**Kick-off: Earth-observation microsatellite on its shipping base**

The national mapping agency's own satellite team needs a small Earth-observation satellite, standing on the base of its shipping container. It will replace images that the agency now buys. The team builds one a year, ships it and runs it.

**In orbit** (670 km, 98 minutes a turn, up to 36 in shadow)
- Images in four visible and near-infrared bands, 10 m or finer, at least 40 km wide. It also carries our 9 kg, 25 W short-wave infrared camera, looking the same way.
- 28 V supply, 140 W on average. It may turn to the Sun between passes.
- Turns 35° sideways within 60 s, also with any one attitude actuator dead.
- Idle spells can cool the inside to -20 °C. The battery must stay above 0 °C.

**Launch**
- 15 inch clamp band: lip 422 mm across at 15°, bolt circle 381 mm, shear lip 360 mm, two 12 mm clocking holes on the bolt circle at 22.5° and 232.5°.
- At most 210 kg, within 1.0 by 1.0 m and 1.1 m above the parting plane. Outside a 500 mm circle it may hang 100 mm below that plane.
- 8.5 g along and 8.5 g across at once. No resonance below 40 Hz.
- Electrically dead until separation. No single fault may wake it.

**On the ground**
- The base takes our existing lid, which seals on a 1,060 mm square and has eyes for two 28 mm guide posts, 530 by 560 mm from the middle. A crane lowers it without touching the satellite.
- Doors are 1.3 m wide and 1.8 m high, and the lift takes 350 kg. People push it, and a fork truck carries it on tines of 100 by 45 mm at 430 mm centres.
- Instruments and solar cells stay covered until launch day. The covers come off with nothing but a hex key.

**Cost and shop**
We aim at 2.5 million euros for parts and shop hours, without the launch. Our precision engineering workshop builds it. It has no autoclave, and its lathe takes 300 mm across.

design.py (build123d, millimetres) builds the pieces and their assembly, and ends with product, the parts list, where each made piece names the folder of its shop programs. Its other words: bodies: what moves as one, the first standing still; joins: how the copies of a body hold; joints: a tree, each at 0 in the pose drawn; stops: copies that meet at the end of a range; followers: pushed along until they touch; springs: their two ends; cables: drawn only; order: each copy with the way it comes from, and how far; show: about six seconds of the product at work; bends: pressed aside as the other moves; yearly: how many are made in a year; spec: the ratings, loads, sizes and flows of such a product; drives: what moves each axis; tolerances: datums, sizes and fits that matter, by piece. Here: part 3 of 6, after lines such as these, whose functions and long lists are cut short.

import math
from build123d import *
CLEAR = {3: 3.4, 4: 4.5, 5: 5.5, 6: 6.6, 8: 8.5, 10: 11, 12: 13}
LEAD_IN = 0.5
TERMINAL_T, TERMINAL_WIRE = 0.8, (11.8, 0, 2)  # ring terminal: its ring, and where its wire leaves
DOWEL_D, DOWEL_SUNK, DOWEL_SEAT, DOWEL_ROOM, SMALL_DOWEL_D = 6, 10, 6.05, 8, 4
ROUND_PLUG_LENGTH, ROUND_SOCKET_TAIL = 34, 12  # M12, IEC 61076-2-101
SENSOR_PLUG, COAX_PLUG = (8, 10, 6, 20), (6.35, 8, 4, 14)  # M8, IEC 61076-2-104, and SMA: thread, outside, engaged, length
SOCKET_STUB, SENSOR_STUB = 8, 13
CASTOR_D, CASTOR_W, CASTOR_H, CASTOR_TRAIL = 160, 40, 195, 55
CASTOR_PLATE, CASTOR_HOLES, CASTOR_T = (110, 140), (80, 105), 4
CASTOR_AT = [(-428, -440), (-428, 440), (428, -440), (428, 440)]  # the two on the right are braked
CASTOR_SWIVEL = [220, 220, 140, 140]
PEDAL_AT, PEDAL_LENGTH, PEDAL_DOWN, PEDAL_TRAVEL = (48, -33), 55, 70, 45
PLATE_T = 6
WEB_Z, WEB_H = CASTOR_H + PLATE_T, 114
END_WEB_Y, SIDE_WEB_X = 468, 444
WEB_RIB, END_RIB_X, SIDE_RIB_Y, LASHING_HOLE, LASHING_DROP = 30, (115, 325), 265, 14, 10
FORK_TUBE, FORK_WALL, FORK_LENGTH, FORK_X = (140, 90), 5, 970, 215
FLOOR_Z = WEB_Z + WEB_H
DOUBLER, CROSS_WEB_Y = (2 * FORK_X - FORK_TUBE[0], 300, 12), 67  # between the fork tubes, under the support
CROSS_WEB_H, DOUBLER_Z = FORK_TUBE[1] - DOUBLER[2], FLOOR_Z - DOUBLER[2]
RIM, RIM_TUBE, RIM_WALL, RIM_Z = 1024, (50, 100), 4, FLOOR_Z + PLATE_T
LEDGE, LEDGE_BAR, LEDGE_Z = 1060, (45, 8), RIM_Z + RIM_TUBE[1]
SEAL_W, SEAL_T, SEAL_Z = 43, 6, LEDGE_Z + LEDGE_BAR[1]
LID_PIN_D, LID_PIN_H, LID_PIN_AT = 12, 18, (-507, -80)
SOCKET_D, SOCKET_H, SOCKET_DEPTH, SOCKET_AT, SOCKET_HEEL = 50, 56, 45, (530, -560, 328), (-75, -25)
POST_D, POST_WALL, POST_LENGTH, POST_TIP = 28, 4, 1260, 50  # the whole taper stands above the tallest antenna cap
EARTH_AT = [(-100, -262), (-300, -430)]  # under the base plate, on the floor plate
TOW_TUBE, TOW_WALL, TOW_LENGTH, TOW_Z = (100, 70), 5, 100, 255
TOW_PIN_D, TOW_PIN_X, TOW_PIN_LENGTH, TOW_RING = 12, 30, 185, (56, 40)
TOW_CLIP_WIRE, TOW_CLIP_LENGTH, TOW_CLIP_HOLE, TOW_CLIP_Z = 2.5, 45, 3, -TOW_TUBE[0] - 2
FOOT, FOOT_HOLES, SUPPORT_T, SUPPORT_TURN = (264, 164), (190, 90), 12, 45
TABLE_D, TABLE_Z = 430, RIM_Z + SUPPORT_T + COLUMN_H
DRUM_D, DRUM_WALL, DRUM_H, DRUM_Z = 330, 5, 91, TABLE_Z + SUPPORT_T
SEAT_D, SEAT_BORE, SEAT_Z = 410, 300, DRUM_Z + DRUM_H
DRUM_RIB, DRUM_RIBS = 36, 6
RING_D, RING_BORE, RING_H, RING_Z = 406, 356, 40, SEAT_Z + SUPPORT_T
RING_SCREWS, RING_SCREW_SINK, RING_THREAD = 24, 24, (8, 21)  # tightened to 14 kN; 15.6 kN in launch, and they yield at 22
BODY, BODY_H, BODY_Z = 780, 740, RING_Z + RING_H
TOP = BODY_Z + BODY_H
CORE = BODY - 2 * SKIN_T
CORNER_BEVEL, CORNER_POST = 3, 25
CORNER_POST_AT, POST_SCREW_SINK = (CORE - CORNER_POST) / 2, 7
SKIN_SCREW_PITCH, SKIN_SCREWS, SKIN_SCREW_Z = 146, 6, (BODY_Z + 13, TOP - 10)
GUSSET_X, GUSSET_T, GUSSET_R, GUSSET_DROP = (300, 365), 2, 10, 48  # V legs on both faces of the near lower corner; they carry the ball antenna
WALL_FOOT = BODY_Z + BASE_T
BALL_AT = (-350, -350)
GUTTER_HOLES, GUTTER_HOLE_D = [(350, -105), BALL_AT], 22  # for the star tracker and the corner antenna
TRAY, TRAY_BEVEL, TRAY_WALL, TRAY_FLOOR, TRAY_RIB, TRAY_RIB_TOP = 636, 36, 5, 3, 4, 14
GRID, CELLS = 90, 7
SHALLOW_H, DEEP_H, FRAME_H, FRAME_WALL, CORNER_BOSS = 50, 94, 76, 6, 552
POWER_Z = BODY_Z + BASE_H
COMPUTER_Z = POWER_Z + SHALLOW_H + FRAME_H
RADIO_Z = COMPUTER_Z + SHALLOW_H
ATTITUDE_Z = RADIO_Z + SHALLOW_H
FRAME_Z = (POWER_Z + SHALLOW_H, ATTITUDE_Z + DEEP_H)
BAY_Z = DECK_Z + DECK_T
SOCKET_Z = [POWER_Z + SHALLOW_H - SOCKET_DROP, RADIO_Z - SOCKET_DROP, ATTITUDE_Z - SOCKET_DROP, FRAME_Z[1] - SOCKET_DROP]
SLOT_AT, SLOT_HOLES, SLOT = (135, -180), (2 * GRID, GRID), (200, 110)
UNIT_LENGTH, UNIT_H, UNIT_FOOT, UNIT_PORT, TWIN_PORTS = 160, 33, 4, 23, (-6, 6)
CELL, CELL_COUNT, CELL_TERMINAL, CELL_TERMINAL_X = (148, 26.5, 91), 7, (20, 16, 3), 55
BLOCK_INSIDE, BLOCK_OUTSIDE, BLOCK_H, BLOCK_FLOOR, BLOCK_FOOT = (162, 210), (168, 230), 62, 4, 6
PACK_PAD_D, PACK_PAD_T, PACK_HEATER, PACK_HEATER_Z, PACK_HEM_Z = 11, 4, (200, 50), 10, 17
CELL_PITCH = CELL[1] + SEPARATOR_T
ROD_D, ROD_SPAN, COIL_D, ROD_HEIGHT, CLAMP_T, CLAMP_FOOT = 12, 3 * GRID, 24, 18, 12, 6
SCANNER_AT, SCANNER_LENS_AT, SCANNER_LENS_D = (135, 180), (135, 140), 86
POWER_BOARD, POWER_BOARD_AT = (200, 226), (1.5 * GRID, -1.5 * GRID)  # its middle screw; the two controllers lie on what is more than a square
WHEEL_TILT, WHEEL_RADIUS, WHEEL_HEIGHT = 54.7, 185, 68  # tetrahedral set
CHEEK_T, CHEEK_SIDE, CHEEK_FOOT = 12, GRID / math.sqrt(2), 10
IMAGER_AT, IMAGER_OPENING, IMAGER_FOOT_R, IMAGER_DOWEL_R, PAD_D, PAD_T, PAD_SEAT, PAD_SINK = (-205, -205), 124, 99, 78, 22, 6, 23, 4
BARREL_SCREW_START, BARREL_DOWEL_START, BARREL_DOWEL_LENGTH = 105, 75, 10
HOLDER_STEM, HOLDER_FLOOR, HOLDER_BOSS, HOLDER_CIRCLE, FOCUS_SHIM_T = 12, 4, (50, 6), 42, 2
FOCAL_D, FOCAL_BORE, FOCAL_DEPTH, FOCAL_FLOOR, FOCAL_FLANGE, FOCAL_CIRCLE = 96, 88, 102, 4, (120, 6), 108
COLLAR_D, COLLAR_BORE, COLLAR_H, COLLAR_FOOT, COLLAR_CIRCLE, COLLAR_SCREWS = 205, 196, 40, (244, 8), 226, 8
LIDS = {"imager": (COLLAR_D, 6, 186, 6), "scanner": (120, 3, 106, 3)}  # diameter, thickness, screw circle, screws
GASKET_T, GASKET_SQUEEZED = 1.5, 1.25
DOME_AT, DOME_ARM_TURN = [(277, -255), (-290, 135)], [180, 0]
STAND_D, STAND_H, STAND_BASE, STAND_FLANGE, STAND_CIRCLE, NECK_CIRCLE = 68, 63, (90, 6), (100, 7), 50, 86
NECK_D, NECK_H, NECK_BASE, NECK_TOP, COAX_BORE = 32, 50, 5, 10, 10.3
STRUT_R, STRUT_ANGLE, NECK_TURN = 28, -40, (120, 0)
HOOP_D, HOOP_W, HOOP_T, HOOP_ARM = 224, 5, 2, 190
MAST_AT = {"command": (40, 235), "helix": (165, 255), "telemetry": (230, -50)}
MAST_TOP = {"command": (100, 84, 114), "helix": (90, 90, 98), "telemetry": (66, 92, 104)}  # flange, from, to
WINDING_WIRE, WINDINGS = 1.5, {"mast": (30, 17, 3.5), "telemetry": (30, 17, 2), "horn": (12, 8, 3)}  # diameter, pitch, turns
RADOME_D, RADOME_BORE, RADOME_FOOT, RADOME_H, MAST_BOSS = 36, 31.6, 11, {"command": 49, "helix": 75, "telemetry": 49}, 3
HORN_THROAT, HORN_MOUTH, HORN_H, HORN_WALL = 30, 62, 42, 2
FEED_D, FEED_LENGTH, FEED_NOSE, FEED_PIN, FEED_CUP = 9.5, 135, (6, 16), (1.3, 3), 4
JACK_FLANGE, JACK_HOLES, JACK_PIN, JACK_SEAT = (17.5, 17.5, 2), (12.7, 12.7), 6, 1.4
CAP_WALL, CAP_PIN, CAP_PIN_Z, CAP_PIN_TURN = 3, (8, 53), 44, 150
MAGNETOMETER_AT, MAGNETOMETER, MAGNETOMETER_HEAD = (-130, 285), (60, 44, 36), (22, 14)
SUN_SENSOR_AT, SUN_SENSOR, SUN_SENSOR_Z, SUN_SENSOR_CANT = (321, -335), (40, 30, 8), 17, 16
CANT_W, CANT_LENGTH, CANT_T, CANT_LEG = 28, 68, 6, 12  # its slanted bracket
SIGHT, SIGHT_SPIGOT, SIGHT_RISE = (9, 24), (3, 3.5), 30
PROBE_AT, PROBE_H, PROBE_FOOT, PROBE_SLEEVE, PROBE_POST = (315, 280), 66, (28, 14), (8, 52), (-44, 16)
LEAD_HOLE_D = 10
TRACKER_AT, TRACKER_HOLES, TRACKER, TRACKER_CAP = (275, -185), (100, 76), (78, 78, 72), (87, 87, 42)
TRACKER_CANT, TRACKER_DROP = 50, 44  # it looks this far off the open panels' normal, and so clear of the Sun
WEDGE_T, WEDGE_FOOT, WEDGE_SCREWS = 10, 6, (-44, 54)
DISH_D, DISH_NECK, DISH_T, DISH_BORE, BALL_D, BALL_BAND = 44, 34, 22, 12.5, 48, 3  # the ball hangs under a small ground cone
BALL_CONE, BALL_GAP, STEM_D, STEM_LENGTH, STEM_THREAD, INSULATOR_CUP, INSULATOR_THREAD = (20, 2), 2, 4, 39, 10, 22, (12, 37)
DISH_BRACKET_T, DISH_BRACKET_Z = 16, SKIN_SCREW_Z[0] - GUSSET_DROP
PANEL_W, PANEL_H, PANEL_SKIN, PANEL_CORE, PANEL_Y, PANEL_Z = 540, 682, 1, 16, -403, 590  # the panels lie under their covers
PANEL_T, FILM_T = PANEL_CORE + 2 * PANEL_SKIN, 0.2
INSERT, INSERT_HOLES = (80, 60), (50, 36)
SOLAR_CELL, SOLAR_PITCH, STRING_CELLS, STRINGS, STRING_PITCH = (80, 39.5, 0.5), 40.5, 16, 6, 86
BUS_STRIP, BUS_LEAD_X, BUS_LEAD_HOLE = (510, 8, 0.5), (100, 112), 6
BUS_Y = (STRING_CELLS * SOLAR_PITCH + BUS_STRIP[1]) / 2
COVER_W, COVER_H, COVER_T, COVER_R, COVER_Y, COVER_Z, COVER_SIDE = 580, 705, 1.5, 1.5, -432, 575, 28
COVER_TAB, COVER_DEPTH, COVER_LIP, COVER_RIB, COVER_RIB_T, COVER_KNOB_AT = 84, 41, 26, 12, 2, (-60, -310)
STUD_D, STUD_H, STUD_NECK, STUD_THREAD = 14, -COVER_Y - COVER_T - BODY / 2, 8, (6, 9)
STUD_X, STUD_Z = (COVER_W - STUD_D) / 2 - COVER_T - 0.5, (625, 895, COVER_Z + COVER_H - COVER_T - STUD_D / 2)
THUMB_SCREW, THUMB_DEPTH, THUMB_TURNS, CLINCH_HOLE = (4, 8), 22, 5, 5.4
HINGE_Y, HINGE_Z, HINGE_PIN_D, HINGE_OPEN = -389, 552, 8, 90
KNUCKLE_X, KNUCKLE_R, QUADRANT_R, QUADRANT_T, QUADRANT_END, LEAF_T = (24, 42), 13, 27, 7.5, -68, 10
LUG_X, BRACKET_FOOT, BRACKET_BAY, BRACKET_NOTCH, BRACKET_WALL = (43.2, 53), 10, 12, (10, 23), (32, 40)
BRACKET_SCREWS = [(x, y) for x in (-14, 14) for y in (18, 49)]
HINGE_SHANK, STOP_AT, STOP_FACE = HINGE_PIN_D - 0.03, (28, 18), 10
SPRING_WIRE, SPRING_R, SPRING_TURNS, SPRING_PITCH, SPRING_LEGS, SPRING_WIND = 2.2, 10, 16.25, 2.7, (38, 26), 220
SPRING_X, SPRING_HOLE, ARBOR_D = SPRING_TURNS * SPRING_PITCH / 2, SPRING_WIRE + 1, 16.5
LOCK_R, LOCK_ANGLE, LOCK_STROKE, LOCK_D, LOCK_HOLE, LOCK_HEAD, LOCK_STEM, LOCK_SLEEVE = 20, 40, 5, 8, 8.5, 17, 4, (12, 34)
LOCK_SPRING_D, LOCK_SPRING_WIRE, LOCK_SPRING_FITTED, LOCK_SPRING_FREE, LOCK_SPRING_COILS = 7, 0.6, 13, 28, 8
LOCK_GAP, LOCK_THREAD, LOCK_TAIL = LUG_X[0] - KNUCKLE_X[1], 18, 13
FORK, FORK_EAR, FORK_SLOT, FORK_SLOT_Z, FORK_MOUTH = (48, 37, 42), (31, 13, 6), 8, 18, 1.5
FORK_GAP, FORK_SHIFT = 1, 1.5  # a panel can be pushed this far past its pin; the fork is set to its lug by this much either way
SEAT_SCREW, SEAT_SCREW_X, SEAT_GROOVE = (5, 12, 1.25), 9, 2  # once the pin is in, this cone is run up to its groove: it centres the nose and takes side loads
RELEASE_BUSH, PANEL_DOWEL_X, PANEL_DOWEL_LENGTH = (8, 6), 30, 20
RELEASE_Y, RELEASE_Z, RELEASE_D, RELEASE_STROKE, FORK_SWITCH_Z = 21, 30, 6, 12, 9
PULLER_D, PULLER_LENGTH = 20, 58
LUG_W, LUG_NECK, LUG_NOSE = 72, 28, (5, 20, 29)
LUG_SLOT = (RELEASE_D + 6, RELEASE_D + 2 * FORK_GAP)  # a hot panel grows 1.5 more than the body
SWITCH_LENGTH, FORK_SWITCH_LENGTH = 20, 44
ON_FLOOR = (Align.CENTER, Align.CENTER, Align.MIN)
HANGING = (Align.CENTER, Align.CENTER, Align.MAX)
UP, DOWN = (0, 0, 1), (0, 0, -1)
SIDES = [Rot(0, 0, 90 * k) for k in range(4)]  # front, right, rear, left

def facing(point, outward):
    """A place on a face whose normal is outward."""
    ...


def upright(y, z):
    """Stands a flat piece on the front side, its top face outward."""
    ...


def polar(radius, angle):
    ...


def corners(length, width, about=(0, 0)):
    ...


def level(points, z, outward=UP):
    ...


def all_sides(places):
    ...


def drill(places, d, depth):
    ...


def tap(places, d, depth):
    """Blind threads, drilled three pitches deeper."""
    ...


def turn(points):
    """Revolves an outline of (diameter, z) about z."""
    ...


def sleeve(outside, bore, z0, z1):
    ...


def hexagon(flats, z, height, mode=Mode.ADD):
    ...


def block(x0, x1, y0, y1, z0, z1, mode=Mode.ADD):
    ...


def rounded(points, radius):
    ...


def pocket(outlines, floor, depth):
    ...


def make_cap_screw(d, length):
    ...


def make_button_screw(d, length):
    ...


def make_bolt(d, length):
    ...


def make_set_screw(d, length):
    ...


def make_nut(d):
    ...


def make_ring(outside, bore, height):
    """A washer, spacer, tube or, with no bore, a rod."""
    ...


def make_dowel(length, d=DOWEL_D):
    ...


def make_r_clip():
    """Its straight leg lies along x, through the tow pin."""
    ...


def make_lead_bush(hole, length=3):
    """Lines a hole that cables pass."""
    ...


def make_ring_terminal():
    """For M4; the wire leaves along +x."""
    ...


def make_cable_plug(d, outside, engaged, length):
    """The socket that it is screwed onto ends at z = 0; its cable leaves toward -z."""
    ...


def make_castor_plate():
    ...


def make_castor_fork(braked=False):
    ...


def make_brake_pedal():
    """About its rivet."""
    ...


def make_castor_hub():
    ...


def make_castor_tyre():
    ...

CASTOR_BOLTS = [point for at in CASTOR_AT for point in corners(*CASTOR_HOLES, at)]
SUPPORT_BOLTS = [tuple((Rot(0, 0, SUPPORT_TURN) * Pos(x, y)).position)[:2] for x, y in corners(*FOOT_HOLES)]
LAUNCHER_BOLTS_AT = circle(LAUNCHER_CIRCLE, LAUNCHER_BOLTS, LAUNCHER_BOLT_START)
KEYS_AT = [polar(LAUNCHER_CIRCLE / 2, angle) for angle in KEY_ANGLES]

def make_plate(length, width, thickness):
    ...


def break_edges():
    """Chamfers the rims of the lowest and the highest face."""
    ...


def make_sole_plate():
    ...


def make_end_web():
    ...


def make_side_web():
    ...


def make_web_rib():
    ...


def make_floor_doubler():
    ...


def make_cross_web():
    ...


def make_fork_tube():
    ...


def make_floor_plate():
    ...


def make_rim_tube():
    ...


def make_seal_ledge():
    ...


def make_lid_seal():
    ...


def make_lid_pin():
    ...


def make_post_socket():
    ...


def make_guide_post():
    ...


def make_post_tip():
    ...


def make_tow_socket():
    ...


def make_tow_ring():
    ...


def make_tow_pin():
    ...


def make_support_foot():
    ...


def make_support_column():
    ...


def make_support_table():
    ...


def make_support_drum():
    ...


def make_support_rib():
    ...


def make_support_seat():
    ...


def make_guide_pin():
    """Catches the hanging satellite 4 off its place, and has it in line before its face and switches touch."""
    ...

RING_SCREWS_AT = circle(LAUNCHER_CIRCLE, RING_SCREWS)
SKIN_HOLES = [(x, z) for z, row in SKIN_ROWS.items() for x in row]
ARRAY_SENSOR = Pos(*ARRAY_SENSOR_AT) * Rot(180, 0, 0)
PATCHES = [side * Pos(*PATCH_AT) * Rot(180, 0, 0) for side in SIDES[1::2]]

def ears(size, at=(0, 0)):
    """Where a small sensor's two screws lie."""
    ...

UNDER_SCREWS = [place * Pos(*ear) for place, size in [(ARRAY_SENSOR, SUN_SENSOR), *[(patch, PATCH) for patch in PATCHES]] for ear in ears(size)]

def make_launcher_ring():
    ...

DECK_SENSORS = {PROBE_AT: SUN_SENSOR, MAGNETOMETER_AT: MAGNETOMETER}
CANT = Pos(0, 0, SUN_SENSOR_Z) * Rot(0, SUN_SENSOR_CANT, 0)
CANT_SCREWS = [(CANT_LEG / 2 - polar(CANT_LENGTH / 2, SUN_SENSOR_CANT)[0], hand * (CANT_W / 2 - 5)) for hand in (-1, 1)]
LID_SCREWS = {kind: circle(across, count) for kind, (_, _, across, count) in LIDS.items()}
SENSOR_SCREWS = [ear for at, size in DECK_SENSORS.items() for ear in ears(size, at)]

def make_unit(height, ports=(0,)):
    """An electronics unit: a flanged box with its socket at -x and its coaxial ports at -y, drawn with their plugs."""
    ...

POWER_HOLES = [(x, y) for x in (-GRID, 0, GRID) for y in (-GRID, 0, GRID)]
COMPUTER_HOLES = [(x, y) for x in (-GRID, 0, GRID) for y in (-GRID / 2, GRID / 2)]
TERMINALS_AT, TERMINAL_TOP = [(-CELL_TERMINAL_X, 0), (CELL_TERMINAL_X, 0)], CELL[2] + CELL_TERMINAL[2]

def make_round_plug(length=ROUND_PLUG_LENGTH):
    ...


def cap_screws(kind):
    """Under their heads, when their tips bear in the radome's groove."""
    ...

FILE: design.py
def sensor_foot(size, plug=SENSOR_PLUG):
    """Two ears, and a socket that reaches through what they are screwed to."""
    with BuildSketch() as outline:
        RectangleRounded(size[0] + 24, 16, 4)
    extrude(outline.sketch, 3)
    Cylinder(plug[0] / 2, SENSOR_STUB, align=HANGING)
    drill(level(ears(size), 3), CLEAR[4], 3)


def make_sensor(size, plug=SENSOR_PLUG):
    with BuildPart() as sensor:
        sensor_foot(size, plug)
        Box(*size, align=ON_FLOOR)
        fillet(sensor.edges().group_by(Axis.Z)[-1], 2)
    return sensor.part


def make_sun_sensor():
    with BuildPart() as sensor:
        add(make_sensor(SUN_SENSOR))
        with Locations((0, 0, SUN_SENSOR[2])):
            Cone(5, 9, 2, align=HANGING, mode=Mode.SUBTRACT)  # its window
    return sensor.part


def make_magnetometer():
    """A case with a screwed lid, and the round head of the fluxgates on its side."""
    (length, width, height), (head, reach) = MAGNETOMETER, MAGNETOMETER_HEAD
    with BuildPart() as sensor:
        with BuildSketch():
            RectangleRounded(length - 3, width - 3, 6)
        extrude(amount=height - 4)
        with BuildSketch(Plane.XY.offset(height - 4)):
            RectangleRounded(length, width, 7)
        extrude(amount=4)
        chamfer(sensor.edges().group_by(Axis.Z)[-1], 1.5)
        with Locations(*level(corners(length - 14, width - 14), height)):
            Cylinder(2.5, 1.5, align=ON_FLOOR)
        with Locations(facing((length / 2 - head + 2, 1.5 - width / 2, height / 2 - 2), (0, -1, 0))):
            Cylinder(head / 2, reach, align=ON_FLOOR)
        chamfer(sensor.edges().group_by(Axis.Y)[0], 2)
        sensor_foot(MAGNETOMETER)
    return sensor.part

def make_probe():
    """A whip in a guard sleeve on a coned foot, with a fine wire from its tip to a post."""
    (foot, height), (guard, top) = PROBE_FOOT, PROBE_SLEEVE
    post, tip = Vector(*PROBE_POST, height - 2), Vector(0, 0, PROBE_H - 2)
    with BuildPart() as probe:
        turn([(0, 0), (foot, 0), (foot, 5), (guard + 4, height), (guard, height), (guard, top), (3, top + 3), (3, PROBE_H), (0, PROBE_H)])
        with BuildSketch():
            with Locations((PROBE_POST[0] / 2, PROBE_POST[1])):
                SlotCenterToCenter(-PROBE_POST[0], 14)
        extrude(amount=3)
        with Locations(PROBE_POST):
            Cone(6, 3, height, align=ON_FLOOR)
        with Locations(facing(post, tip - post)):
            Cylinder(0.75, (tip - post).length, align=ON_FLOOR)
        sensor_foot(SUN_SENSOR)
    return probe.part


CANT_BROW = (polar(CANT_LENGTH / 2, SUN_SENSOR_CANT)[0], SUN_SENSOR_Z - polar(CANT_LENGTH / 2, SUN_SENSOR_CANT)[1])
CANT_TOE = CANT_BROW[0] + CANT_BROW[1] * math.tan(math.radians(SIGHT_RISE))
SIGHT_AT = Pos((CANT_BROW[0] + CANT_TOE) / 2, 0, CANT_BROW[1] / 2) * Rot(0, 90 - SIGHT_RISE, 0) * Pos(-1, 0, 0)


def make_sensor_bracket():
    """Cants the upper sun sensor outward, away from the dome; its toe carries the sight."""
    def on_top(x, under=0):
        return x, SUN_SENSOR_Z - under - x * math.tan(math.radians(SUN_SENSOR_CANT))

    half = CANT_BROW[0]
    with BuildPart() as bracket:
        with BuildSketch(Plane.XZ):
            Polygon((-half, 0), (CANT_LEG - half, 0), on_top(CANT_LEG - half, CANT_T), on_top(CANT_LEG, CANT_T), (2 * CANT_LEG, 0), (CANT_TOE, 0), CANT_BROW, on_top(-half), align=None)
            fillet(vertices().filter_by_position(Axis.X, 1 - half, 2 * CANT_LEG - 1).filter_by_position(Axis.Y, 1, CANT_LENGTH), 3.5)
        extrude(amount=CANT_W / 2, both=True)
        drill([CANT], SENSOR_PLUG[1] + 1, 2 * CANT_T)
        drill([CANT * place for place in level(ears(SUN_SENSOR), 0)], 4, 2 * CANT_T)  # the lower one goes through
        tap(level(CANT_SCREWS, 0, DOWN), 4, 9)
        drill([SIGHT_AT], SIGHT_SPIGOT[0], SIGHT_SPIGOT[1] + 0.5)
    return bracket.part


def make_sensor_sight():
    """Its polished end is the mirror by which a theodolite measures how the sensor lies."""
    (d, length), (hole, depth) = SIGHT, SIGHT_SPIGOT
    with BuildPart() as sight:
        turn([(0, -depth), (hole - 0.7, -depth), (hole - 0.1, 0.3 - depth), (hole - 0.1, 0), (d, 0), (d, length - LEAD_IN), (d - 1, length), (0, length)])
    return sight.part


# Fittings under the body


def make_star_tracker():
    with BuildPart() as tracker:
        Box(TRACKER_HOLES[0] + 12, TRACKER_HOLES[1] + 14, 4, align=HANGING)
        with BuildSketch():
            RectangleRounded(*TRACKER[:2], 7)
        extrude(amount=-TRACKER[2])
        with Locations((0, 0, -TRACKER[2])):
            Cone(34, 16, 40, align=ON_FLOOR, mode=Mode.SUBTRACT)  # baffle
        Cylinder(SENSOR_PLUG[0] / 2, SOCKET_STUB, align=ON_FLOOR)
        drill(level(corners(*TRACKER_HOLES), 0), CLEAR[4], 4)
    return tracker.part


def on_wedge(along):
    """A point of the face that the tracker lies on: rearward of its middle, and under the base plate."""
    return polar(along, -TRACKER_CANT)[0], polar(along, -TRACKER_CANT)[1] - TRACKER_DROP


def make_tracker_wedge():
    toe, heel, tip = WEDGE_SCREWS[0] - 7, WEDGE_SCREWS[1] + 7, on_wedge(TRACKER_HOLES[1] / 2 + 8)
    root, back = on_wedge((WEDGE_FOOT - TRACKER_DROP) / math.sin(math.radians(TRACKER_CANT))), WEDGE_SCREWS[1] - 12
    with BuildPart() as wedge:
        with BuildSketch():
            Polygon((heel, 0), (toe, 0), (toe, -WEDGE_FOOT), root, tip, (back, tip[1] + 10), (back, -WEDGE_FOOT), (heel, -WEDGE_FOOT), align=None)
            fillet(vertices().filter_by_position(Axis.Y, -WEDGE_FOOT - 1, -1).filter_by_position(Axis.X, toe + 1, heel - 1), 6)
        extrude(amount=WEDGE_T / 2, both=True)
        drill([facing((x, 0, 0), (0, 1, 0)) for x in WEDGE_SCREWS], CLEAR[4], WEDGE_FOOT)
        tap([facing((*on_wedge(hand * TRACKER_HOLES[1] / 2), 0), (*polar(1, -90 - TRACKER_CANT), 0)) for hand in (-1, 1)], 4, 8)
    return wedge.part


def make_tracker_cap():
    with BuildPart() as cap:
        Box(*TRACKER_CAP, align=ON_FLOOR)
        fillet(cap.edges().filter_by(Axis.Z), 4)
        pocket([rounded(corners(TRACKER[0] + 0.4, TRACKER[1] + 0.4), 6.5)], CAP_WALL, TRACKER_CAP[2])
        drill([facing((TRACKER_CAP[0] / 2, 0, TRACKER_CAP[2] - 12), (1, 0, 0))], 4, 5)  # for its clamping screw
    return cap.part


LEG_FACE, LEG_EYE = -BODY / 2 - BALL_AT[0], -sum(GUSSET_X) / 2 - BALL_AT[0]
LEG_SCREWS = [facing((LEG_EYE, LEG_FACE, 0), (0, -1, 0)), facing((LEG_FACE, LEG_EYE, 0), (-1, 0, 0))]


def make_dish_bracket():
    """The ball's mount, about its axis. It lies across the corner, and each end is screwed to the foot of a V leg."""
    near, far = LEG_EYE - GUSSET_R, LEG_EYE + GUSSET_R
    back = -LEG_FACE - near - far
    with BuildPart() as bracket:
        with BuildSketch():
            Polygon((near, LEG_FACE), (far, LEG_FACE), (far, back), (back, far), (LEG_FACE, far), (LEG_FACE, near), align=None)
            fillet(vertices(), 2)
        extrude(amount=DISH_BRACKET_T / 2, both=True)
        drill(level([(0, 0)], DISH_BRACKET_T / 2), DISH_BORE, DISH_BRACKET_T)
        drill(level(corners(*JACK_HOLES), DISH_BRACKET_T / 2), CLEAR[3], DISH_BRACKET_T)
        tap(LEG_SCREWS, 6, 16)
    return bracket.part


def make_dish():
    """The ball's ground cone; the jack's four screws draw it onto the mount."""
    with BuildPart() as dish:
        turn([(INSULATOR_THREAD[0], 0), (DISH_NECK, 0), (DISH_NECK, DISH_T - 10), (DISH_D, DISH_T - 4), (DISH_D, DISH_T - LEAD_IN), (DISH_D - 1, DISH_T), (INSULATOR_THREAD[0], DISH_T)])
        tap(level(corners(*JACK_HOLES), 0, DOWN), 3, 9)
    return dish.part


BALL_EQUATOR = BALL_CONE[1] + math.sqrt(BALL_D**2 - BALL_CONE[0] ** 2) / 2


def make_ball_radiator():
    """The chuck holds it by a narrow band round its equator."""
    radius, stem, seat, centre = BALL_D / 2, STEM_D / 2, (BALL_CONE[0] / 2, BALL_CONE[1]), BALL_EQUATOR + BALL_BAND
    with BuildPart() as ball:
        with BuildSketch(Plane.XZ):
            with BuildLine():
                Polyline((0, centre + radius), (0, -STEM_LENGTH), (stem - LEAD_IN, -STEM_LENGTH), (stem, LEAD_IN - STEM_LENGTH), (stem, 0), seat)
                RadiusArc(seat, (radius, BALL_EQUATOR), -radius)
                Line((radius, BALL_EQUATOR), (radius, centre))
                RadiusArc((radius, centre), (0, centre + radius), -radius)
            make_face()
        revolve(axis=Axis.Z)
        drill(level([(0, 0)], -STEM_LENGTH, DOWN), JACK_SEAT, JACK_PIN)
    return ball.part


def make_corner_jack():
    """An SMA jack on top of the ball's mount; its slit pin plugs into the ball's stem."""
    with BuildPart() as jack:
        Box(*JACK_FLANGE, align=HANGING)
        Cylinder(COAX_PLUG[0] / 2, SENSOR_STUB, align=HANGING)
        Cylinder(FEED_PIN[0] / 2, JACK_PIN, align=ON_FLOOR)
        drill(level(corners(*JACK_HOLES), 0), 3.2, JACK_FLANGE[2])
    return jack.part


def make_round_socket():
    with BuildPart() as socket:
        sleeve(12, 0, -14, ROUND_SOCKET_TAIL)
        hexagon(16, -4, 4)
    return socket.part


# Solar panel, flat, about the middle of its back

INSERTS_AT = [(0, hand * (PANEL_H - INSERT[1]) / 2) for hand in (-1, 1)]
BUS_LEADS_AT = [(BUS_LEAD_X[0], -BUS_Y), (BUS_LEAD_X[1], BUS_Y)]
PANEL_SCREWS = [corners(*INSERT_HOLES, at) for at in INSERTS_AT]
INSERT_DOWELS = [(-PANEL_DOWEL_X, 0), (PANEL_DOWEL_X, 0)]  # reamed through leaf or lug and insert together, while a jig holds the nose square to the hinge
PANEL_DOWELS = [[(x, y) for x, _ in INSERT_DOWELS] for _, y in INSERTS_AT]


def panel_layer(thickness):
    Box(PANEL_W, PANEL_H, thickness, align=ON_FLOOR)
    drill(level(BUS_LEADS_AT, thickness), BUS_LEAD_HOLE, thickness)


def make_back_sheet():
    with BuildPart() as sheet:
        panel_layer(PANEL_SKIN)
        drill(level(PANEL_SCREWS[0] + PANEL_SCREWS[1] + PANEL_DOWELS[0] + PANEL_DOWELS[1], PANEL_SKIN), CLEAR[5], PANEL_SKIN)
    return sheet.part


def make_front_sheet():
    with BuildPart() as sheet:
        panel_layer(PANEL_SKIN)
    return sheet.part


def make_insulating_film():
    with BuildPart() as film:
        panel_layer(FILM_T)
    return film.part


def make_honeycomb():
    with BuildPart() as core:
        panel_layer(PANEL_CORE)
        with Locations(*INSERTS_AT):
            Box(INSERT[0] + 1, INSERT[1] + 1, PANEL_CORE, align=ON_FLOOR, mode=Mode.SUBTRACT)
    return core.part


def make_panel_insert():
    with BuildPart() as insert:
        Box(*INSERT, PANEL_CORE, align=ON_FLOOR)
        drill(level(corners(*INSERT_HOLES), PANEL_CORE), 5, PANEL_CORE)
        drill(level(INSERT_DOWELS, PANEL_CORE), SMALL_DOWEL_D, PANEL_CORE)
    return insert.part


def make_cell_string():
    width, height, thickness = SOLAR_CELL
    cell = [(-width / 2, -height / 2), (width / 2, -height / 2), (width / 2, height / 2 - 8), (width / 2 - 8, height / 2), (8 - width / 2, height / 2), (-width / 2, height / 2 - 8)]
    with BuildPart() as string:
        with BuildSketch():
            with GridLocations(0, SOLAR_PITCH, 1, STRING_CELLS):
                Polygon(*cell, align=None)
            Rectangle(30, STRING_CELLS * SOLAR_PITCH)  # interconnects
        extrude(amount=thickness)
    return string.part


def make_bus_strip():
    return make_plate(*BUS_STRIP)


# Panel hinge, about its axis, as stowed

LEAF_FACE = PANEL_Y - HINGE_Y
BRACKET_TOP = BODY_Z - HINGE_Z
LEAF_SCREWS, LEAF_DOWELS = ([(x, PANEL_Z + PANEL_H / 2 + y - HINGE_Z) for x, y in holes[0]] for holes in (PANEL_SCREWS, PANEL_DOWELS))


def spring_path():
    """The hinge spring's wire: a leg into the bracket, the coil, a leg into the leaf."""
    coil = Plane((SPRING_X, 0, 0), x_dir=DOWN, z_dir=(-1, 0, 0)) * Edge.make_helix(SPRING_PITCH, 2 * SPRING_X, SPRING_R)
    first, last = (Edge.make_tangent_arc(end, heading, end + heading + leg) for end, heading, leg in ((coil @ 0, -(coil % 0), (0, 1, 0)), (coil @ 1, coil % 1, UP)))
    arcs = round(SPRING_TURNS / 0.75)
    turns = Wire([coil.trim(i / arcs, (i + 1) / arcs) for i in range(arcs)])
    return [Edge.make_line(first @ 1 + (0, SPRING_LEGS[0] - 2, 0), first @ 1), first, turns, last, Edge.make_line(last @ 1, last @ 1 + (0, 0, SPRING_LEGS[1] - 2))]


def make_hinge_spring():
    with BuildPart() as spring:
        for path in spring_path():
            with BuildSketch(Plane(path @ 0, z_dir=path % 0)):
                Circle(SPRING_WIRE / 2)
            sweep(path=path, is_frenet=True)
    return spring.part


def make_hinge_bracket():
    """A foot with two round-nosed ears; the notch beside the left ear clears the leaf's quadrant."""
    (inner, outer), heel, (notch, depth) = LUG_X, BRACKET_SCREWS[-1][1] + 8, BRACKET_NOTCH
    with BuildPart() as bracket:
        with BuildSketch(Plane.XY.offset(BRACKET_TOP)):
            Polygon((-outer, -KNUCKLE_R), (-inner, -KNUCKLE_R), (-inner, depth), (notch - inner, depth), (notch - inner, BRACKET_BAY), (inner, BRACKET_BAY),
                    (inner, -KNUCKLE_R), (outer, -KNUCKLE_R), (outer, heel), (-outer, heel), align=None)
            fillet([v for v in vertices() if abs(v.Y - depth) < 1 or math.dist((v.X, v.Y), (inner, BRACKET_BAY)) < 1], 4.5)
        extrude(amount=-BRACKET_FOOT)
        with BuildSketch(Plane.XY.offset(BRACKET_TOP)):
            Polygon((-outer, -KNUCKLE_R), (-inner, -KNUCKLE_R), (-inner, BRACKET_WALL[0]), (inner, BRACKET_WALL[0]), (inner, -KNUCKLE_R), (outer, -KNUCKLE_R),
                    (outer, BRACKET_WALL[1]), (-outer, BRACKET_WALL[1]), align=None)
            fillet(vertices().filter_by_position(Axis.Y, BRACKET_WALL[0] - 1, BRACKET_WALL[0] + 1), 6.5)
        extrude(amount=-BRACKET_TOP - KNUCKLE_R)
        fillet(bracket.edges().filter_by(Axis.X).group_by(Axis.Z)[0].group_by(Axis.Y)[0], KNUCKLE_R)
        drill(level(BRACKET_SCREWS, BRACKET_TOP), CLEAR[6], BRACKET_FOOT)
        drill(level([(-STOP_AT[0], STOP_AT[1])], BRACKET_TOP), 6, BRACKET_FOOT)
        drill(level([STOP_AT], BRACKET_TOP), 8, BRACKET_FOOT)
        drill([facing((outer, 0, 0), (1, 0, 0))], HINGE_PIN_D, 2 * outer)
        drill([facing((-outer, *polar(LOCK_R, LOCK_ANGLE)), (-1, 0, 0))], LOCK_SLEEVE[0], outer - inner)
        drill([facing((SPRING_X, BRACKET_WALL[1], -SPRING_R + 0.5), (0, 1, 0))], SPRING_HOLE, BRACKET_WALL[1] - BRACKET_WALL[0])
    return bracket.part


SPRING_SEAT = -SPRING_R - SPRING_WIRE / 2


def make_hinge_leaf():
    """The lock's pin rides on the quadrant behind the left knuckle. The flat backs of the knuckles meet the stop and the switch, and the spring's leg lies in a recess between them."""
    top, back = PANEL_Z + INSERT[1] - HINGE_Z, LEAF_FACE + LEAF_T
    root, tail, chin = (back, math.sqrt(QUADRANT_R**2 - back**2)), polar(QUADRANT_R, QUADRANT_END), (LEAF_FACE, -8)
    with BuildPart() as leaf:
        with BuildSketch(Plane.YZ):
            with BuildLine():
                Polyline(root, (back, top), (LEAF_FACE, top), chin, tail)
                ThreePointArc(tail, (QUADRANT_R, 0), root)
            make_face()
            for corner, radius in ((root, 8.5), (chin, KNUCKLE_R), (tail, 5)):
                fillet(vertices().sort_by_distance((*corner, 0))[0], radius)
        extrude(amount=KNUCKLE_X[1], both=True)
        block(QUADRANT_T - KNUCKLE_X[1], KNUCKLE_X[1], STOP_FACE, 2 * QUADRANT_R, -QUADRANT_R, QUADRANT_R, Mode.SUBTRACT)
        for floor, roof in ((LEAF_FACE, 14), (SPRING_SEAT, SPRING_LEGS[1] + 6)):
            with BuildSketch(Plane.XZ.offset(-floor)):
                with Locations((0, roof - 2 * QUADRANT_R)):
                    RectangleRounded(2 * KNUCKLE_X[0], 4 * QUADRANT_R, 5.5)
            extrude(amount=-2 * QUADRANT_R, mode=Mode.SUBTRACT)
        drill([facing((KNUCKLE_X[1], 0, 0), (1, 0, 0))], HINGE_PIN_D + 2, 2 * KNUCKLE_X[1])
        drill([facing((-KNUCKLE_X[1], *polar(LOCK_R, LOCK_ANGLE - HINGE_OPEN)), (-1, 0, 0))], LOCK_HOLE, LOCK_STROKE + 1)
        screws = [facing((x, back, z), (0, 1, 0)) for x, z in LEAF_SCREWS]
        drill(screws, CLEAR[5], LEAF_T)
        drill(screws, 10, 5)
        drill([facing((x, back, z), (0, 1, 0)) for x, z in LEAF_DOWELS], SMALL_DOWEL_D, LEAF_T)
    return leaf.part


def make_hinge_bush():
    with BuildPart() as bush:
        bore, outside = HINGE_PIN_D + 0.04, HINGE_PIN_D + 2
        turn([(bore, -8.5), (outside - 0.4, -8.5), (outside, -7.9), (outside, 0), (15, 0), (15, 1), (bore, 1)])
    return bush.part


def make_hinge_pin(grinding_stock=0):
    shank, clip = HINGE_SHANK + grinding_stock, LUG_X[1] + 0.2
    with BuildPart() as pin:
        turn([(0, -LUG_X[1] - 3), (12, -LUG_X[1] - 3), (12, -LUG_X[1]), (shank, -LUG_X[1]), (shank, clip), (6, clip), (6, clip + 0.8), (shank, clip + 0.8),
              (shank, clip + 3 - grinding_stock / 2), (HINGE_SHANK - 1.6, clip + 3.8), (0, clip + 3.8)])
    return pin.part


def make_spring_arbor():
    return make_ring(ARBOR_D, HINGE_PIN_D + 0.3, 2 * KNUCKLE_X[0] - 1)


LOCK_FLOOR = LOCK_HEAD + LOCK_SPRING_FITTED
LOCK_CLIP = LOCK_GAP + LOCK_SLEEVE[1] + LOCK_STROKE


def make_lock_sleeve():
    """Like the pin, it is drawn along z from the face of the leaf."""
    (d, length), bore = LOCK_SLEEVE, LOCK_STEM + 0.2
    with BuildPart() as body:
        turn([(LOCK_D, LOCK_GAP), (d - 1.2, LOCK_GAP), (d, LOCK_GAP + 0.6), (d, LOCK_GAP + length), (bore, LOCK_GAP + length), (bore, LOCK_FLOOR), (LOCK_D, LOCK_FLOOR)])
        drill([facing((d / 2, 0, LOCK_FLOOR - 4), (1, 0, 0))], 3, d / 2)  # vent, and seat of a pin spanner
    return body.part


def make_lock_pin():
    """The knob on its tail is pulled to stow the panel again. The collar inside the spring stops it backward, and its clip forward."""
    head, collar, end = LOCK_D - 0.1, LOCK_FLOOR - 1, LOCK_CLIP + LOCK_TAIL
    with BuildPart() as pin:
        turn([(0, 0), (head - 1, 0), (head, LEAD_IN), (head, LOCK_HEAD), (5.4, LOCK_HEAD), (5.4, collar), (LOCK_STEM, collar), (LOCK_STEM, LOCK_CLIP),
              (3.2, LOCK_CLIP), (3.2, LOCK_CLIP + 0.7), (LOCK_STEM, LOCK_CLIP + 0.7), (LOCK_STEM, end - LEAD_IN), (LOCK_STEM - 1, end), (0, end)])
    return pin.part


def make_lock_spring():
    return make_ring(LOCK_SPRING_D, LOCK_SPRING_D - 2 * LOCK_SPRING_WIRE, LOCK_SPRING_FITTED)


def make_plunger_sleeve(length=SWITCH_LENGTH):
    """The M8 body of a plunger switch; its pin leaves at z = 0, toward +z."""
    with BuildPart() as body:
        turn([(4.1, 0), (8, 0), (8, -length), (0, -length), (0, -14), (4.1, -14)])
    return body.part


def make_plunger_pin():
    """Its tip is at z = 0."""
    with BuildPart() as pin:
        turn([(0, 0), (3, 0), (4, -0.5), (4, -11), (0, -11)])
    return pin.part


# Hold-down, about the edge of the fork's foot

LUG_SCREWS, LUG_DOWELS = ([(x, PANEL_Z + PANEL_H / 2 + y - TOP) for x, y in holes[1]] for holes in (PANEL_SCREWS, PANEL_DOWELS))
FORK_GROOVES = [(-FORK_SLOT / 2, FORK_MOUTH), (FORK_SLOT / 2, FORK_MOUTH), (SEAT_SCREW_X, SEAT_GROOVE)]


def make_hold_down_fork():
    half, bore = FORK[0] / 2, [facing((-FORK[0] / 2, RELEASE_Y, RELEASE_Z), (-1, 0, 0))]
    with BuildPart() as fork:
        block(-half, half, FORK_GAP, FORK[1], 0, FORK[2])
        block(-FORK_EAR[0] - 7, FORK_EAR[0] + 7, FORK_GAP, FORK[1], 0, FORK_EAR[2])
        block(-FORK_SLOT / 2, FORK_SLOT / 2, 0, FORK[1], FORK_SLOT_Z, FORK[2], Mode.SUBTRACT)
        for x, depth in FORK_GROOVES:  # the two sides of the slot's mouth, and the seat screw's groove
            with BuildSketch(Plane.XY.offset(FORK_SLOT_Z)):
                Polygon((x - depth, FORK_GAP), (x + depth, FORK_GAP), (x, FORK_GAP + depth), align=None)
            extrude(amount=FORK[2], mode=Mode.SUBTRACT)
            with Locations(facing((x, FORK_GAP, FORK_SLOT_Z), (0, 1, 0))):
                Cone(depth, 0, depth, align=ON_FLOOR, mode=Mode.SUBTRACT)
        with BuildSketch():
            with Locations(*[(x, FORK_EAR[1]) for x in (-FORK_EAR[0], FORK_EAR[0])]):
                SlotCenterToCenter(2 * FORK_SHIFT, CLEAR[5])
        extrude(amount=FORK_EAR[2], mode=Mode.SUBTRACT)
        drill(bore, RELEASE_BUSH[0], FORK[0])
        drill(bore, 12, 10.5)  # M12 x 1
        drill(bore, 11, 13.5)
        drill([facing((0, 0, FORK_SWITCH_Z), (0, -1, 0))], 8, FORK[1])
        drill([facing((0, FORK[1], FORK_SWITCH_Z), (0, 1, 0))], CLEAR[8], FORK[1] - SWITCH_LENGTH)
    return fork.part


def make_release_bush():
    (outside, length), bore = RELEASE_BUSH, RELEASE_D + 0.04
    with BuildPart() as bush:
        turn([(bore, 0), (outside - 0.4, 0), (outside, 0.6), (outside, length - 0.6), (outside - 0.4, length), (bore, length)])
    return bush.part


def make_hold_down_lug():
    low, top = PANEL_Z + PANEL_H - INSERT[1] - TOP, FORK[2]
    with BuildPart() as lug:
        with BuildSketch(Plane.XZ):
            Polygon((-LUG_W / 2, low), (LUG_W / 2, low), (LUG_W / 2, -1), (LUG_NECK / 2, -1), (LUG_NECK / 2, top), (-LUG_NECK / 2, top), (-LUG_NECK / 2, -1), (-LUG_W / 2, -1), align=None)
            fillet(vertices(), 5.5)
        extrude(amount=LEAF_T)
        block(-LUG_NOSE[0] / 2, LUG_NOSE[0] / 2, 0, LUG_NOSE[2], RELEASE_Z - LUG_NOSE[1] / 2, RELEASE_Z + LUG_NOSE[1] / 2)
        with BuildSketch(Plane.YZ):
            with Locations((RELEASE_Y - FORK_GAP + 0.05, RELEASE_Z)):  # its inner flank bears on the pin
                SlotOverall(*LUG_SLOT, rotation=90)
        extrude(amount=LUG_NOSE[0], both=True, mode=Mode.SUBTRACT)
        screws = [facing((x, 0, z), (0, 1, 0)) for x, z in LUG_SCREWS]
        drill(screws, CLEAR[5], LEAF_T)
        drill(screws, 10, 5)
        drill([facing((x, 0, z), (0, 1, 0)) for x, z in LUG_DOWELS], SMALL_DOWEL_D, LEAF_T)
        drill([facing((SEAT_SCREW_X, 0, RELEASE_Z), (0, 1, 0))], SEAT_SCREW[0], LEAF_T)
    return lug.part


def make_pin_puller():
    """Its M12 nose points to +z."""
    with BuildPart() as puller:
        turn([(RELEASE_D + 0.1, 9), (12, 9), (12, 0), (PULLER_D, 0), (PULLER_D, SOCKET_STUB - PULLER_LENGTH), (SENSOR_PLUG[0], SOCKET_STUB - PULLER_LENGTH),
              (SENSOR_PLUG[0], -PULLER_LENGTH), (0, -PULLER_LENGTH), (0, -20 - RELEASE_STROKE), (RELEASE_D + 0.1, -20 - RELEASE_STROKE)])
    return puller.part


def make_release_pin():
    tip = FORK[0] / 2 + 8
    with BuildPart() as pin:
        turn([(0, -20), (RELEASE_D, -20), (RELEASE_D, tip - 1), (RELEASE_D - 2, tip), (0, tip)])
    return pin.part


# Red cover, flat, about the middle of its outer face

COVER_NUTS = [facing((hand * COVER_W / 2, STUD_Z[1] - COVER_Z - COVER_H / 2, -THUMB_DEPTH), (hand, 0, 0)) for hand in (-1, 1)]


def channel(width, depth):
    """A section through the cover's face and two of its flanges."""
    with BuildSketch(mode=Mode.PRIVATE) as section:
        with Locations((0, -depth)):
            RectangleRounded(width, 2 * depth, COVER_R + COVER_T)
            RectangleRounded(width - 2 * COVER_T, 2 * (depth - COVER_T), COVER_R, mode=Mode.SUBTRACT)
            Rectangle(width, depth, align=(Align.CENTER, Align.MAX), mode=Mode.SUBTRACT)
    return section.sketch


def make_cover():
    bend = COVER_R + COVER_T
    with BuildPart() as cover:
        extrude(Plane.XZ * channel(COVER_W, COVER_SIDE), COVER_H / 2 - bend, both=True)
        extrude(Plane.XZ * channel(COVER_W, COVER_DEPTH), COVER_TAB / 2, both=True)
        extrude(Plane.YZ * channel(COVER_H, COVER_LIP), COVER_W / 2 - bend - 1, both=True)
        drill(COVER_NUTS, CLINCH_HOLE, COVER_T)
    return cover.part


def cover_rib(length, notch_from):
    """A stiffening blade, halved where it crosses the other."""
    with BuildSketch() as outline:
        Polygon((-length / 2, 0), (length / 2, 0), (length / 2, 4), (length / 2 - 8, COVER_RIB), (8 - length / 2, COVER_RIB), (-length / 2, 4), align=None)
        with Locations((0, notch_from)):
            Rectangle(COVER_RIB_T + 0.3, COVER_RIB + 0.3, mode=Mode.SUBTRACT)
    extrude(outline.sketch, COVER_RIB_T)
    break_edges()


def make_upright_rib():
    with BuildPart() as rib:
        cover_rib(COVER_H - 6, 0)
    return rib.part


def make_cross_rib():
    with BuildPart() as rib:
        cover_rib(COVER_W - 16, COVER_RIB)
    return rib.part


def make_cover_knob():
    with BuildPart() as knob:
        turn([(0, 0), (14, 0), (14, 10), (11, 12), (0, 12)])
    return knob.part


# Places

HINGE = Pos(0, HINGE_Y, HINGE_Z)
HOLD_DOWN = Pos(0, PANEL_Y + LEAF_T, TOP)
PANEL = upright(PANEL_Y, PANEL_Z + PANEL_H / 2)
COVER = upright(COVER_Y, COVER_Z + COVER_H / 2)
IMAGER = Pos(*IMAGER_AT, BAY_Z - PAD_SINK + PAD_T)
TO_X, TO_FRONT = Rot(0, 90, 0), Rot(90, 0, 0)  # turn z to +x, and to -y
FLIP = Rot(180, 0, 0)
PULLER = HOLD_DOWN * Pos(-FORK[0] / 2, RELEASE_Y, RELEASE_Z) * TO_X
LOCK = HINGE * facing((-KNUCKLE_X[1], *polar(LOCK_R, LOCK_ANGLE)), (-1, 0, 0))
PEDAL = Pos(PEDAL_AT[0], 0, PEDAL_AT[1])
TOW = Pos(-SIDE_WEB_X - PLATE_T - TOW_LENGTH, 0, TOW_Z) * Location(Plane((0, 0, 0), (0, -1, 0), (1, 0, 0)))
TOW_PIN = TOW * Pos(TOW_TUBE[0] / 2, 0, TOW_PIN_X) * TO_X
ENDS, FLANKS = SIDES[0::2], SIDES[1::2]
CASTORS = [Pos(*at, CASTOR_H) * Rot(0, 0, swivel + 180) for at, swivel in zip(CASTOR_AT, CASTOR_SWIVEL)]
AXLE = Pos(-CASTOR_TRAIL, 0, CASTOR_D / 2 - CASTOR_H) * TO_FRONT
CORNERS = [side * Pos(-CORNER_POST_AT, -CORNER_POST_AT, WALL_FOOT) for side in SIDES]
STRIPS = [side * Rot(0, 0, -45) * upright(-(CORE - CORNER_BEVEL) / math.sqrt(2), BODY_Z) for side in SIDES]
DIAGONALS = [side * Rot(0, 0, -45) * Pos(0, 0, ATTITUDE_Z + TRAY_RIB_TOP) for side in SIDES]
CHEEKS = [diagonal * Pos(0, y, 0) * TO_FRONT for diagonal in DIAGONALS for y in (-CHEEK_SIDE, CHEEK_SIDE)]
WHEELS = [diagonal * Pos(WHEEL_RADIUS, 0, WHEEL_HEIGHT) * Rot(0, -WHEEL_TILT, 0) * Rot(0, 0, -90) for diagonal in DIAGONALS]
RODS = [Pos(GRID, 0, BAY_Z) * Location(Plane((0, 0, 0), (0, 1, 0), (1, 0, 0))),
        Pos(-2 * GRID, GRID, BAY_Z) * TO_FRONT,
        Pos(2 * GRID, TRAY / 2, (FRAME_Z[0] + FRAME_Z[1] + FRAME_H) / 2)]
CLAMPS = [rod * Pos(0, 0, hand * ROD_SPAN / 2) for rod in RODS for hand in (-1, 1)]
DOMES = [Pos(*at, TOP) for at in DOME_AT]
HOOPS = [dome * Pos(0, 0, STAND_H + NECK_H) * Rot(0, 0, angle) for dome, angle in zip(DOMES, DOME_ARM_TURN)]
MASTS = {kind: Pos(*at, TOP + MAST_TOP[kind][2]) for kind, at in MAST_AT.items()}
CAPS = {kind: mast * Rot(0, 0, CAP_PIN_TURN) for kind, mast in MASTS.items()}
CAP_SCREWS_AT = {kind: [cap * place for place in cap_screws(kind)] for kind, cap in CAPS.items()}
LID_AT = {"imager": Pos(*IMAGER_AT, TOP + COLLAR_H + GASKET_SQUEEZED), "scanner": Pos(*SCANNER_LENS_AT, TOP + GASKET_SQUEEZED)}
LID_SCREWS_AT = [lid * place for kind, lid in LID_AT.items() for place in level(LID_SCREWS[kind], LIDS[kind][1])]
SENSOR_BRACKET = Pos(*SUN_SENSOR_AT, TOP)
DISH_BRACKET = Pos(*BALL_AT, DISH_BRACKET_Z)
DISH = DISH_BRACKET * FLIP * Pos(0, 0, DISH_BRACKET_T / 2)
CORNER_JACK = DISH * Pos(0, 0, -DISH_BRACKET_T)
TRACKER_BASE = Pos(*TRACKER_AT, BODY_Z - TRACKER_DROP) * Rot(-TRACKER_CANT, 0, 0)
TRACKER_CAP_AT = TRACKER_BASE * Pos(0, 0, -TRACKER[2] - CAP_WALL)
WEDGES = [Pos(TRACKER_AT[0] + hand * TRACKER_HOLES[0] / 2, TRACKER_AT[1], BODY_Z) * Plane.YZ.location for hand in (-1, 1)]
UNDERSIDE = Pos(0, 0, BODY_Z)
GUSSETS = [(0, -1), (3, 1)]  # side, hand


def slot(tray_z, k):
    """One of a tray's four places for a unit or a board."""
    return SIDES[k] * Pos(*SLOT_AT, tray_z + TRAY_RIB_TOP)


def within(frames, places):
    return [frame * place for frame in frames for place in places]


def lifted(*heights):
    return [Pos(0, 0, z) for z in heights]


PACKS = within([slot(POWER_Z, 0), slot(POWER_Z, 2)], lifted(PACK_PAD_T))
PACK_FEET = within(PACKS, level(corners(*SLOT_HOLES), 0))

BOARDS = [SIDES[3] * Pos(*POWER_BOARD_AT, POWER_Z + TRAY_RIB_TOP), slot(COMPUTER_Z, 0), slot(COMPUTER_Z, 2)]
BOARD_SCREWS = within(BOARDS[1:], level(COMPUTER_HOLES, 0)) + within(BOARDS[:1], level(POWER_HOLES, 0))
SCANNER = Pos(*SCANNER_AT, BAY_Z)
IMAGER_UNIT = Pos(*SLOT_AT, BAY_Z)
UNITS = [slot(POWER_Z, 1), slot(COMPUTER_Z, 1), slot(COMPUTER_Z, 3), *[slot(RADIO_Z, k) for k in range(4)], IMAGER_UNIT, SCANNER]
CELLS_Y = [CELL_PITCH * (i - (CELL_COUNT - 1) / 2) for i in range(CELL_COUNT)]
# The cells lie in series: every other one stands turned round
STRAPS_AT = [Pos(CELL_TERMINAL_X * (-1) ** i, y + CELL_PITCH / 2, BLOCK_FLOOR + TERMINAL_TOP) for i, y in enumerate(CELLS_Y[:-1])]
TRAY_SOCKETS = [side * upright(-TRAY / 2, z) for z in SOCKET_Z for side in SIDES]
FOCAL_HOUSING = IMAGER * Pos(0, 0, -FOCUS_SHIM_T)
FOCAL_PLANE = FOCAL_HOUSING * Pos(0, 0, FOCAL_FLOOR - FOCAL_DEPTH)
NECKS = [dome * Pos(0, 0, STAND_H) * Rot(0, 0, angle) for dome, angle in zip(DOMES, NECK_TURN)]
FEEDS = within(HOOPS, lifted(HOOP_T + HORN_WALL)) + within(MASTS.values(), lifted(MAST_BOSS))
FEED_TIPS = within(FEEDS, lifted(FEED_PIN[1] + WINDING_WIRE / 2))
SUN_SENSORS = [SENSOR_BRACKET * CANT, UNDERSIDE * ARRAY_SENSOR]
SENSOR_PLUGS = within([SUN_SENSORS[0], *level(DECK_SENSORS, TOP), SUN_SENSORS[1]], lifted(-SENSOR_STUB)) + [TRACKER_BASE * Pos(0, 0, SOCKET_STUB) * FLIP]
COAX_PLUGS = within(FEEDS, lifted(-FEED_LENGTH)) + within([CORNER_JACK, *within([UNDERSIDE], PATCHES)], lifted(-SENSOR_STUB))
FORK_SWITCH = HOLD_DOWN * Pos(0, FORK_GAP, FORK_SWITCH_Z) * TO_FRONT
HOLD_DOWN_PLUGS = [PULLER * Pos(0, 0, -PULLER_LENGTH), FORK_SWITCH * Pos(0, 0, -FORK_SWITCH_LENGTH)]
THUMB_SCREWS = within([COVER], within(COVER_NUTS, lifted(STUD_X + STUD_NECK / 2 + THUMB_SCREW[1] - COVER_W / 2)))
POLES = [Pos(hand * CELL_TERMINAL_X, hand * CELLS_Y[-1], BLOCK_FLOOR + TERMINAL_TOP) * Rot(0, 0, 90 + 90 * hand) for hand in (-1, 1)]
EARTHS = [Pos(*EARTH_AT[0], BODY_Z) * FLIP, Pos(*EARTH_AT[1], RIM_Z) * Rot(0, 0, 45)]

if __name__ == "__main__":
    def at(places, piece):
        return [place * piece for place in places]

    mast_foot = {kind: Pos(*MAST_AT[kind], TOP) for kind in MAST_AT}
    end_ribs = [Pos(hand * x - PLATE_T / 2, -END_WEB_Y - PLATE_T - WEB_RIB / 2, WEB_Z + WEB_H / 2) * Rot(90, 90, 0) for x in END_RIB_X for hand in (-1, 1)]
    side_ribs = [Pos(-SIDE_WEB_X - PLATE_T - WEB_RIB / 2, y + PLATE_T / 2, WEB_Z + WEB_H / 2) * TO_FRONT for y in (-SIDE_RIB_Y, SIDE_RIB_Y)]
    drum_ribs = [Rot(0, 0, 15 + 360 * i / DRUM_RIBS) * Pos((DRUM_D + DRUM_RIB) / 2, PLATE_T / 2, DRUM_Z + DRUM_H / 2) * TO_FRONT for i in range(DRUM_RIBS)]
    post_foot = Pos(*SOCKET_AT) * Pos(0, 0, SOCKET_H - SOCKET_DEPTH)
    hinges, hold_downs, panels, covers = (all_sides([place]) for place in (HINGE, HOLD_DOWN, PANEL, COVER))
    plunger_pin, switch, locks = make_plunger_pin(), make_plunger_sleeve(), all_sides([LOCK])
    unit, small_bush, large_bush = make_unit(UNIT_H), make_lead_bush(LEAD_HOLE_D), make_lead_bush(GUTTER_HOLE_D)
    sensor_plug, round_socket, round_plug = make_cable_plug(*SENSOR_PLUG), make_round_socket(), make_round_plug()
    barrel_dowel, panel_dowel = (make_dowel(length, SMALL_DOWEL_D) for length in (BARREL_DOWEL_LENGTH, PANEL_DOWEL_LENGTH))
    sensor_ears = within(SUN_SENSORS[:1], level(ears(SUN_SENSOR), 0)) + level(SENSOR_SCREWS, TOP) + within([UNDERSIDE], UNDER_SCREWS)
    on_gusset = [(k, hand * x, SKIN_SCREW_Z[0]) for k, hand in GUSSETS for x in GUSSET_X]
    skin_heads = [side * facing((x, -BODY / 2 - GUSSET_T * ((k, x, z) in on_gusset), z), (0, -1, 0)) for k, side in enumerate(SIDES) for x, z in SKIN_HOLES]
    assembly = Compound(children=[
        Pos(0, 0, CASTOR_H) * make_sole_plate(),  # Sole plate-1
        *at(within(ENDS, [upright(-END_WEB_Y, WEB_Z + WEB_H / 2)]), make_end_web()),  # End web
        *at(within(FLANKS, [upright(-SIDE_WEB_X, WEB_Z + WEB_H / 2)]), make_side_web()),  # Side web
        *at(within(ENDS, end_ribs) + within(ENDS, side_ribs), make_web_rib()),  # Web rib
        *at([Pos(x, FORK_LENGTH / 2, FLOOR_Z - FORK_TUBE[1] / 2) * TO_FRONT for x in (-FORK_X, FORK_X)], make_fork_tube()),  # Fork tube
        Pos(0, 0, DOUBLER_Z) * make_floor_doubler(),  # Floor doubler-1
        *at(within(ENDS, [upright(PLATE_T / 2 - CROSS_WEB_Y, DOUBLER_Z - CROSS_WEB_H / 2)]), make_cross_web()),  # Cross web
        Pos(0, 0, FLOOR_Z) * make_floor_plate(),  # Floor plate-1
        *at(all_sides([Pos(0, (RIM_TUBE[0] - RIM) / 2, RIM_Z + RIM_TUBE[1] / 2)]), make_rim_tube()),  # Rim tube
        *at(all_sides([Pos(0, (LEDGE_BAR[0] - LEDGE) / 2, LEDGE_Z + LEDGE_BAR[1] / 2)]), make_seal_ledge()),  # Seal ledge
        *at(within(ENDS, [Pos(*LID_PIN_AT, SEAL_Z)]), make_lid_pin()),  # Lid pin
        Pos(0, 0, SEAL_Z) * make_lid_seal(),  # Lid seal-1
        *at(within(ENDS, [Pos(*SOCKET_AT)]), make_post_socket()),  # Post socket
        *at(within(ENDS, [post_foot]), make_guide_post()),  # Guide post
        *at(within(ENDS, [post_foot * Pos(0, 0, POST_LENGTH)]), make_post_tip()),  # Post tip
        *at(within(ENDS, [Pos(*SOCKET_AT) * facing((POST_D / 2 + 10, 0, SOCKET_H - 20), (1, 0, 0))]), make_set_screw(6, 10)),  # Post set screw
        TOW * make_tow_socket(),  # Tow socket-1
        TOW_PIN * make_tow_ring(),  # Tow ring-1
        TOW_PIN * make_tow_pin(),  # Tow pin-1
        TOW_PIN * Pos(0, 0, TOW_CLIP_Z) * make_r_clip(),  # Tow pin clip-1
        *at(level(CASTOR_AT[:2], CASTOR_H), make_castor_plate()),  # Castor plate
        *at(CASTORS[:2], make_castor_fork()),  # Castor fork
        *at(within(CASTORS[:2], [AXLE]), make_castor_hub()),  # Castor hub
        *at(within(CASTORS[:2], [AXLE]), make_castor_tyre()),  # Castor tyre
        *at(level(CASTOR_AT[2:], CASTOR_H), make_castor_plate()),  # Braked castor plate
        *at(CASTORS[2:], make_castor_fork(braked=True)),  # Braked castor fork
        *at(within(CASTORS[2:], [AXLE]), make_castor_hub()),  # Braked castor hub
        *at(within(CASTORS[2:], [AXLE]), make_castor_tyre()),  # Braked castor tyre
        *at(within(CASTORS[2:], [PEDAL]), make_brake_pedal()),  # Brake pedal
        *at(level(CASTOR_BOLTS, WEB_Z), make_bolt(10, 20)),  # Castor bolt
        *at(level(CASTOR_BOLTS, CASTOR_H - CASTOR_T, DOWN), make_nut(10)),  # Castor nut
        Pos(0, 0, RIM_Z) * Rot(0, 0, SUPPORT_TURN) * make_support_foot(),  # Support foot-1
        Pos(0, 0, RIM_Z + SUPPORT_T) * Rot(0, 0, SUPPORT_TURN) * make_support_column(),  # Support column-1
        Pos(0, 0, TABLE_Z) * make_support_table(),  # Support table-1
        Pos(0, 0, DRUM_Z) * make_support_drum(),  # Support drum-1
        *at(drum_ribs, make_support_rib()),  # Support rib
        Pos(0, 0, SEAT_Z) * make_support_seat(),  # Support seat-1
        *at(level(KEYS_AT, RING_Z), make_guide_pin()),  # Guide pin
        *at(level(SUPPORT_BOLTS, DOUBLER_Z, DOWN), make_ring(20, 10.5, 2)),  # Support washer
        *at(level(SUPPORT_BOLTS, DOUBLER_Z - 2, DOWN), make_bolt(10, 35)),  # Support bolt
        *at(level(LAUNCHER_BOLTS_AT, SEAT_Z, DOWN), make_bolt(6, 25)),  # Launcher bolt
        *at(EARTHS, make_ring_terminal()),  # Earth terminal
        *at(within(EARTHS, lifted(TERMINAL_T)), make_button_screw(4, 6)),  # Earth screw

        Pos(0, 0, RING_Z) * make_launcher_ring(),  # Launcher ring-1
        *at(level(RING_SCREWS_AT, RING_Z + RING_SCREW_SINK, DOWN), make_cap_screw(8, 35)),  # Ring screw
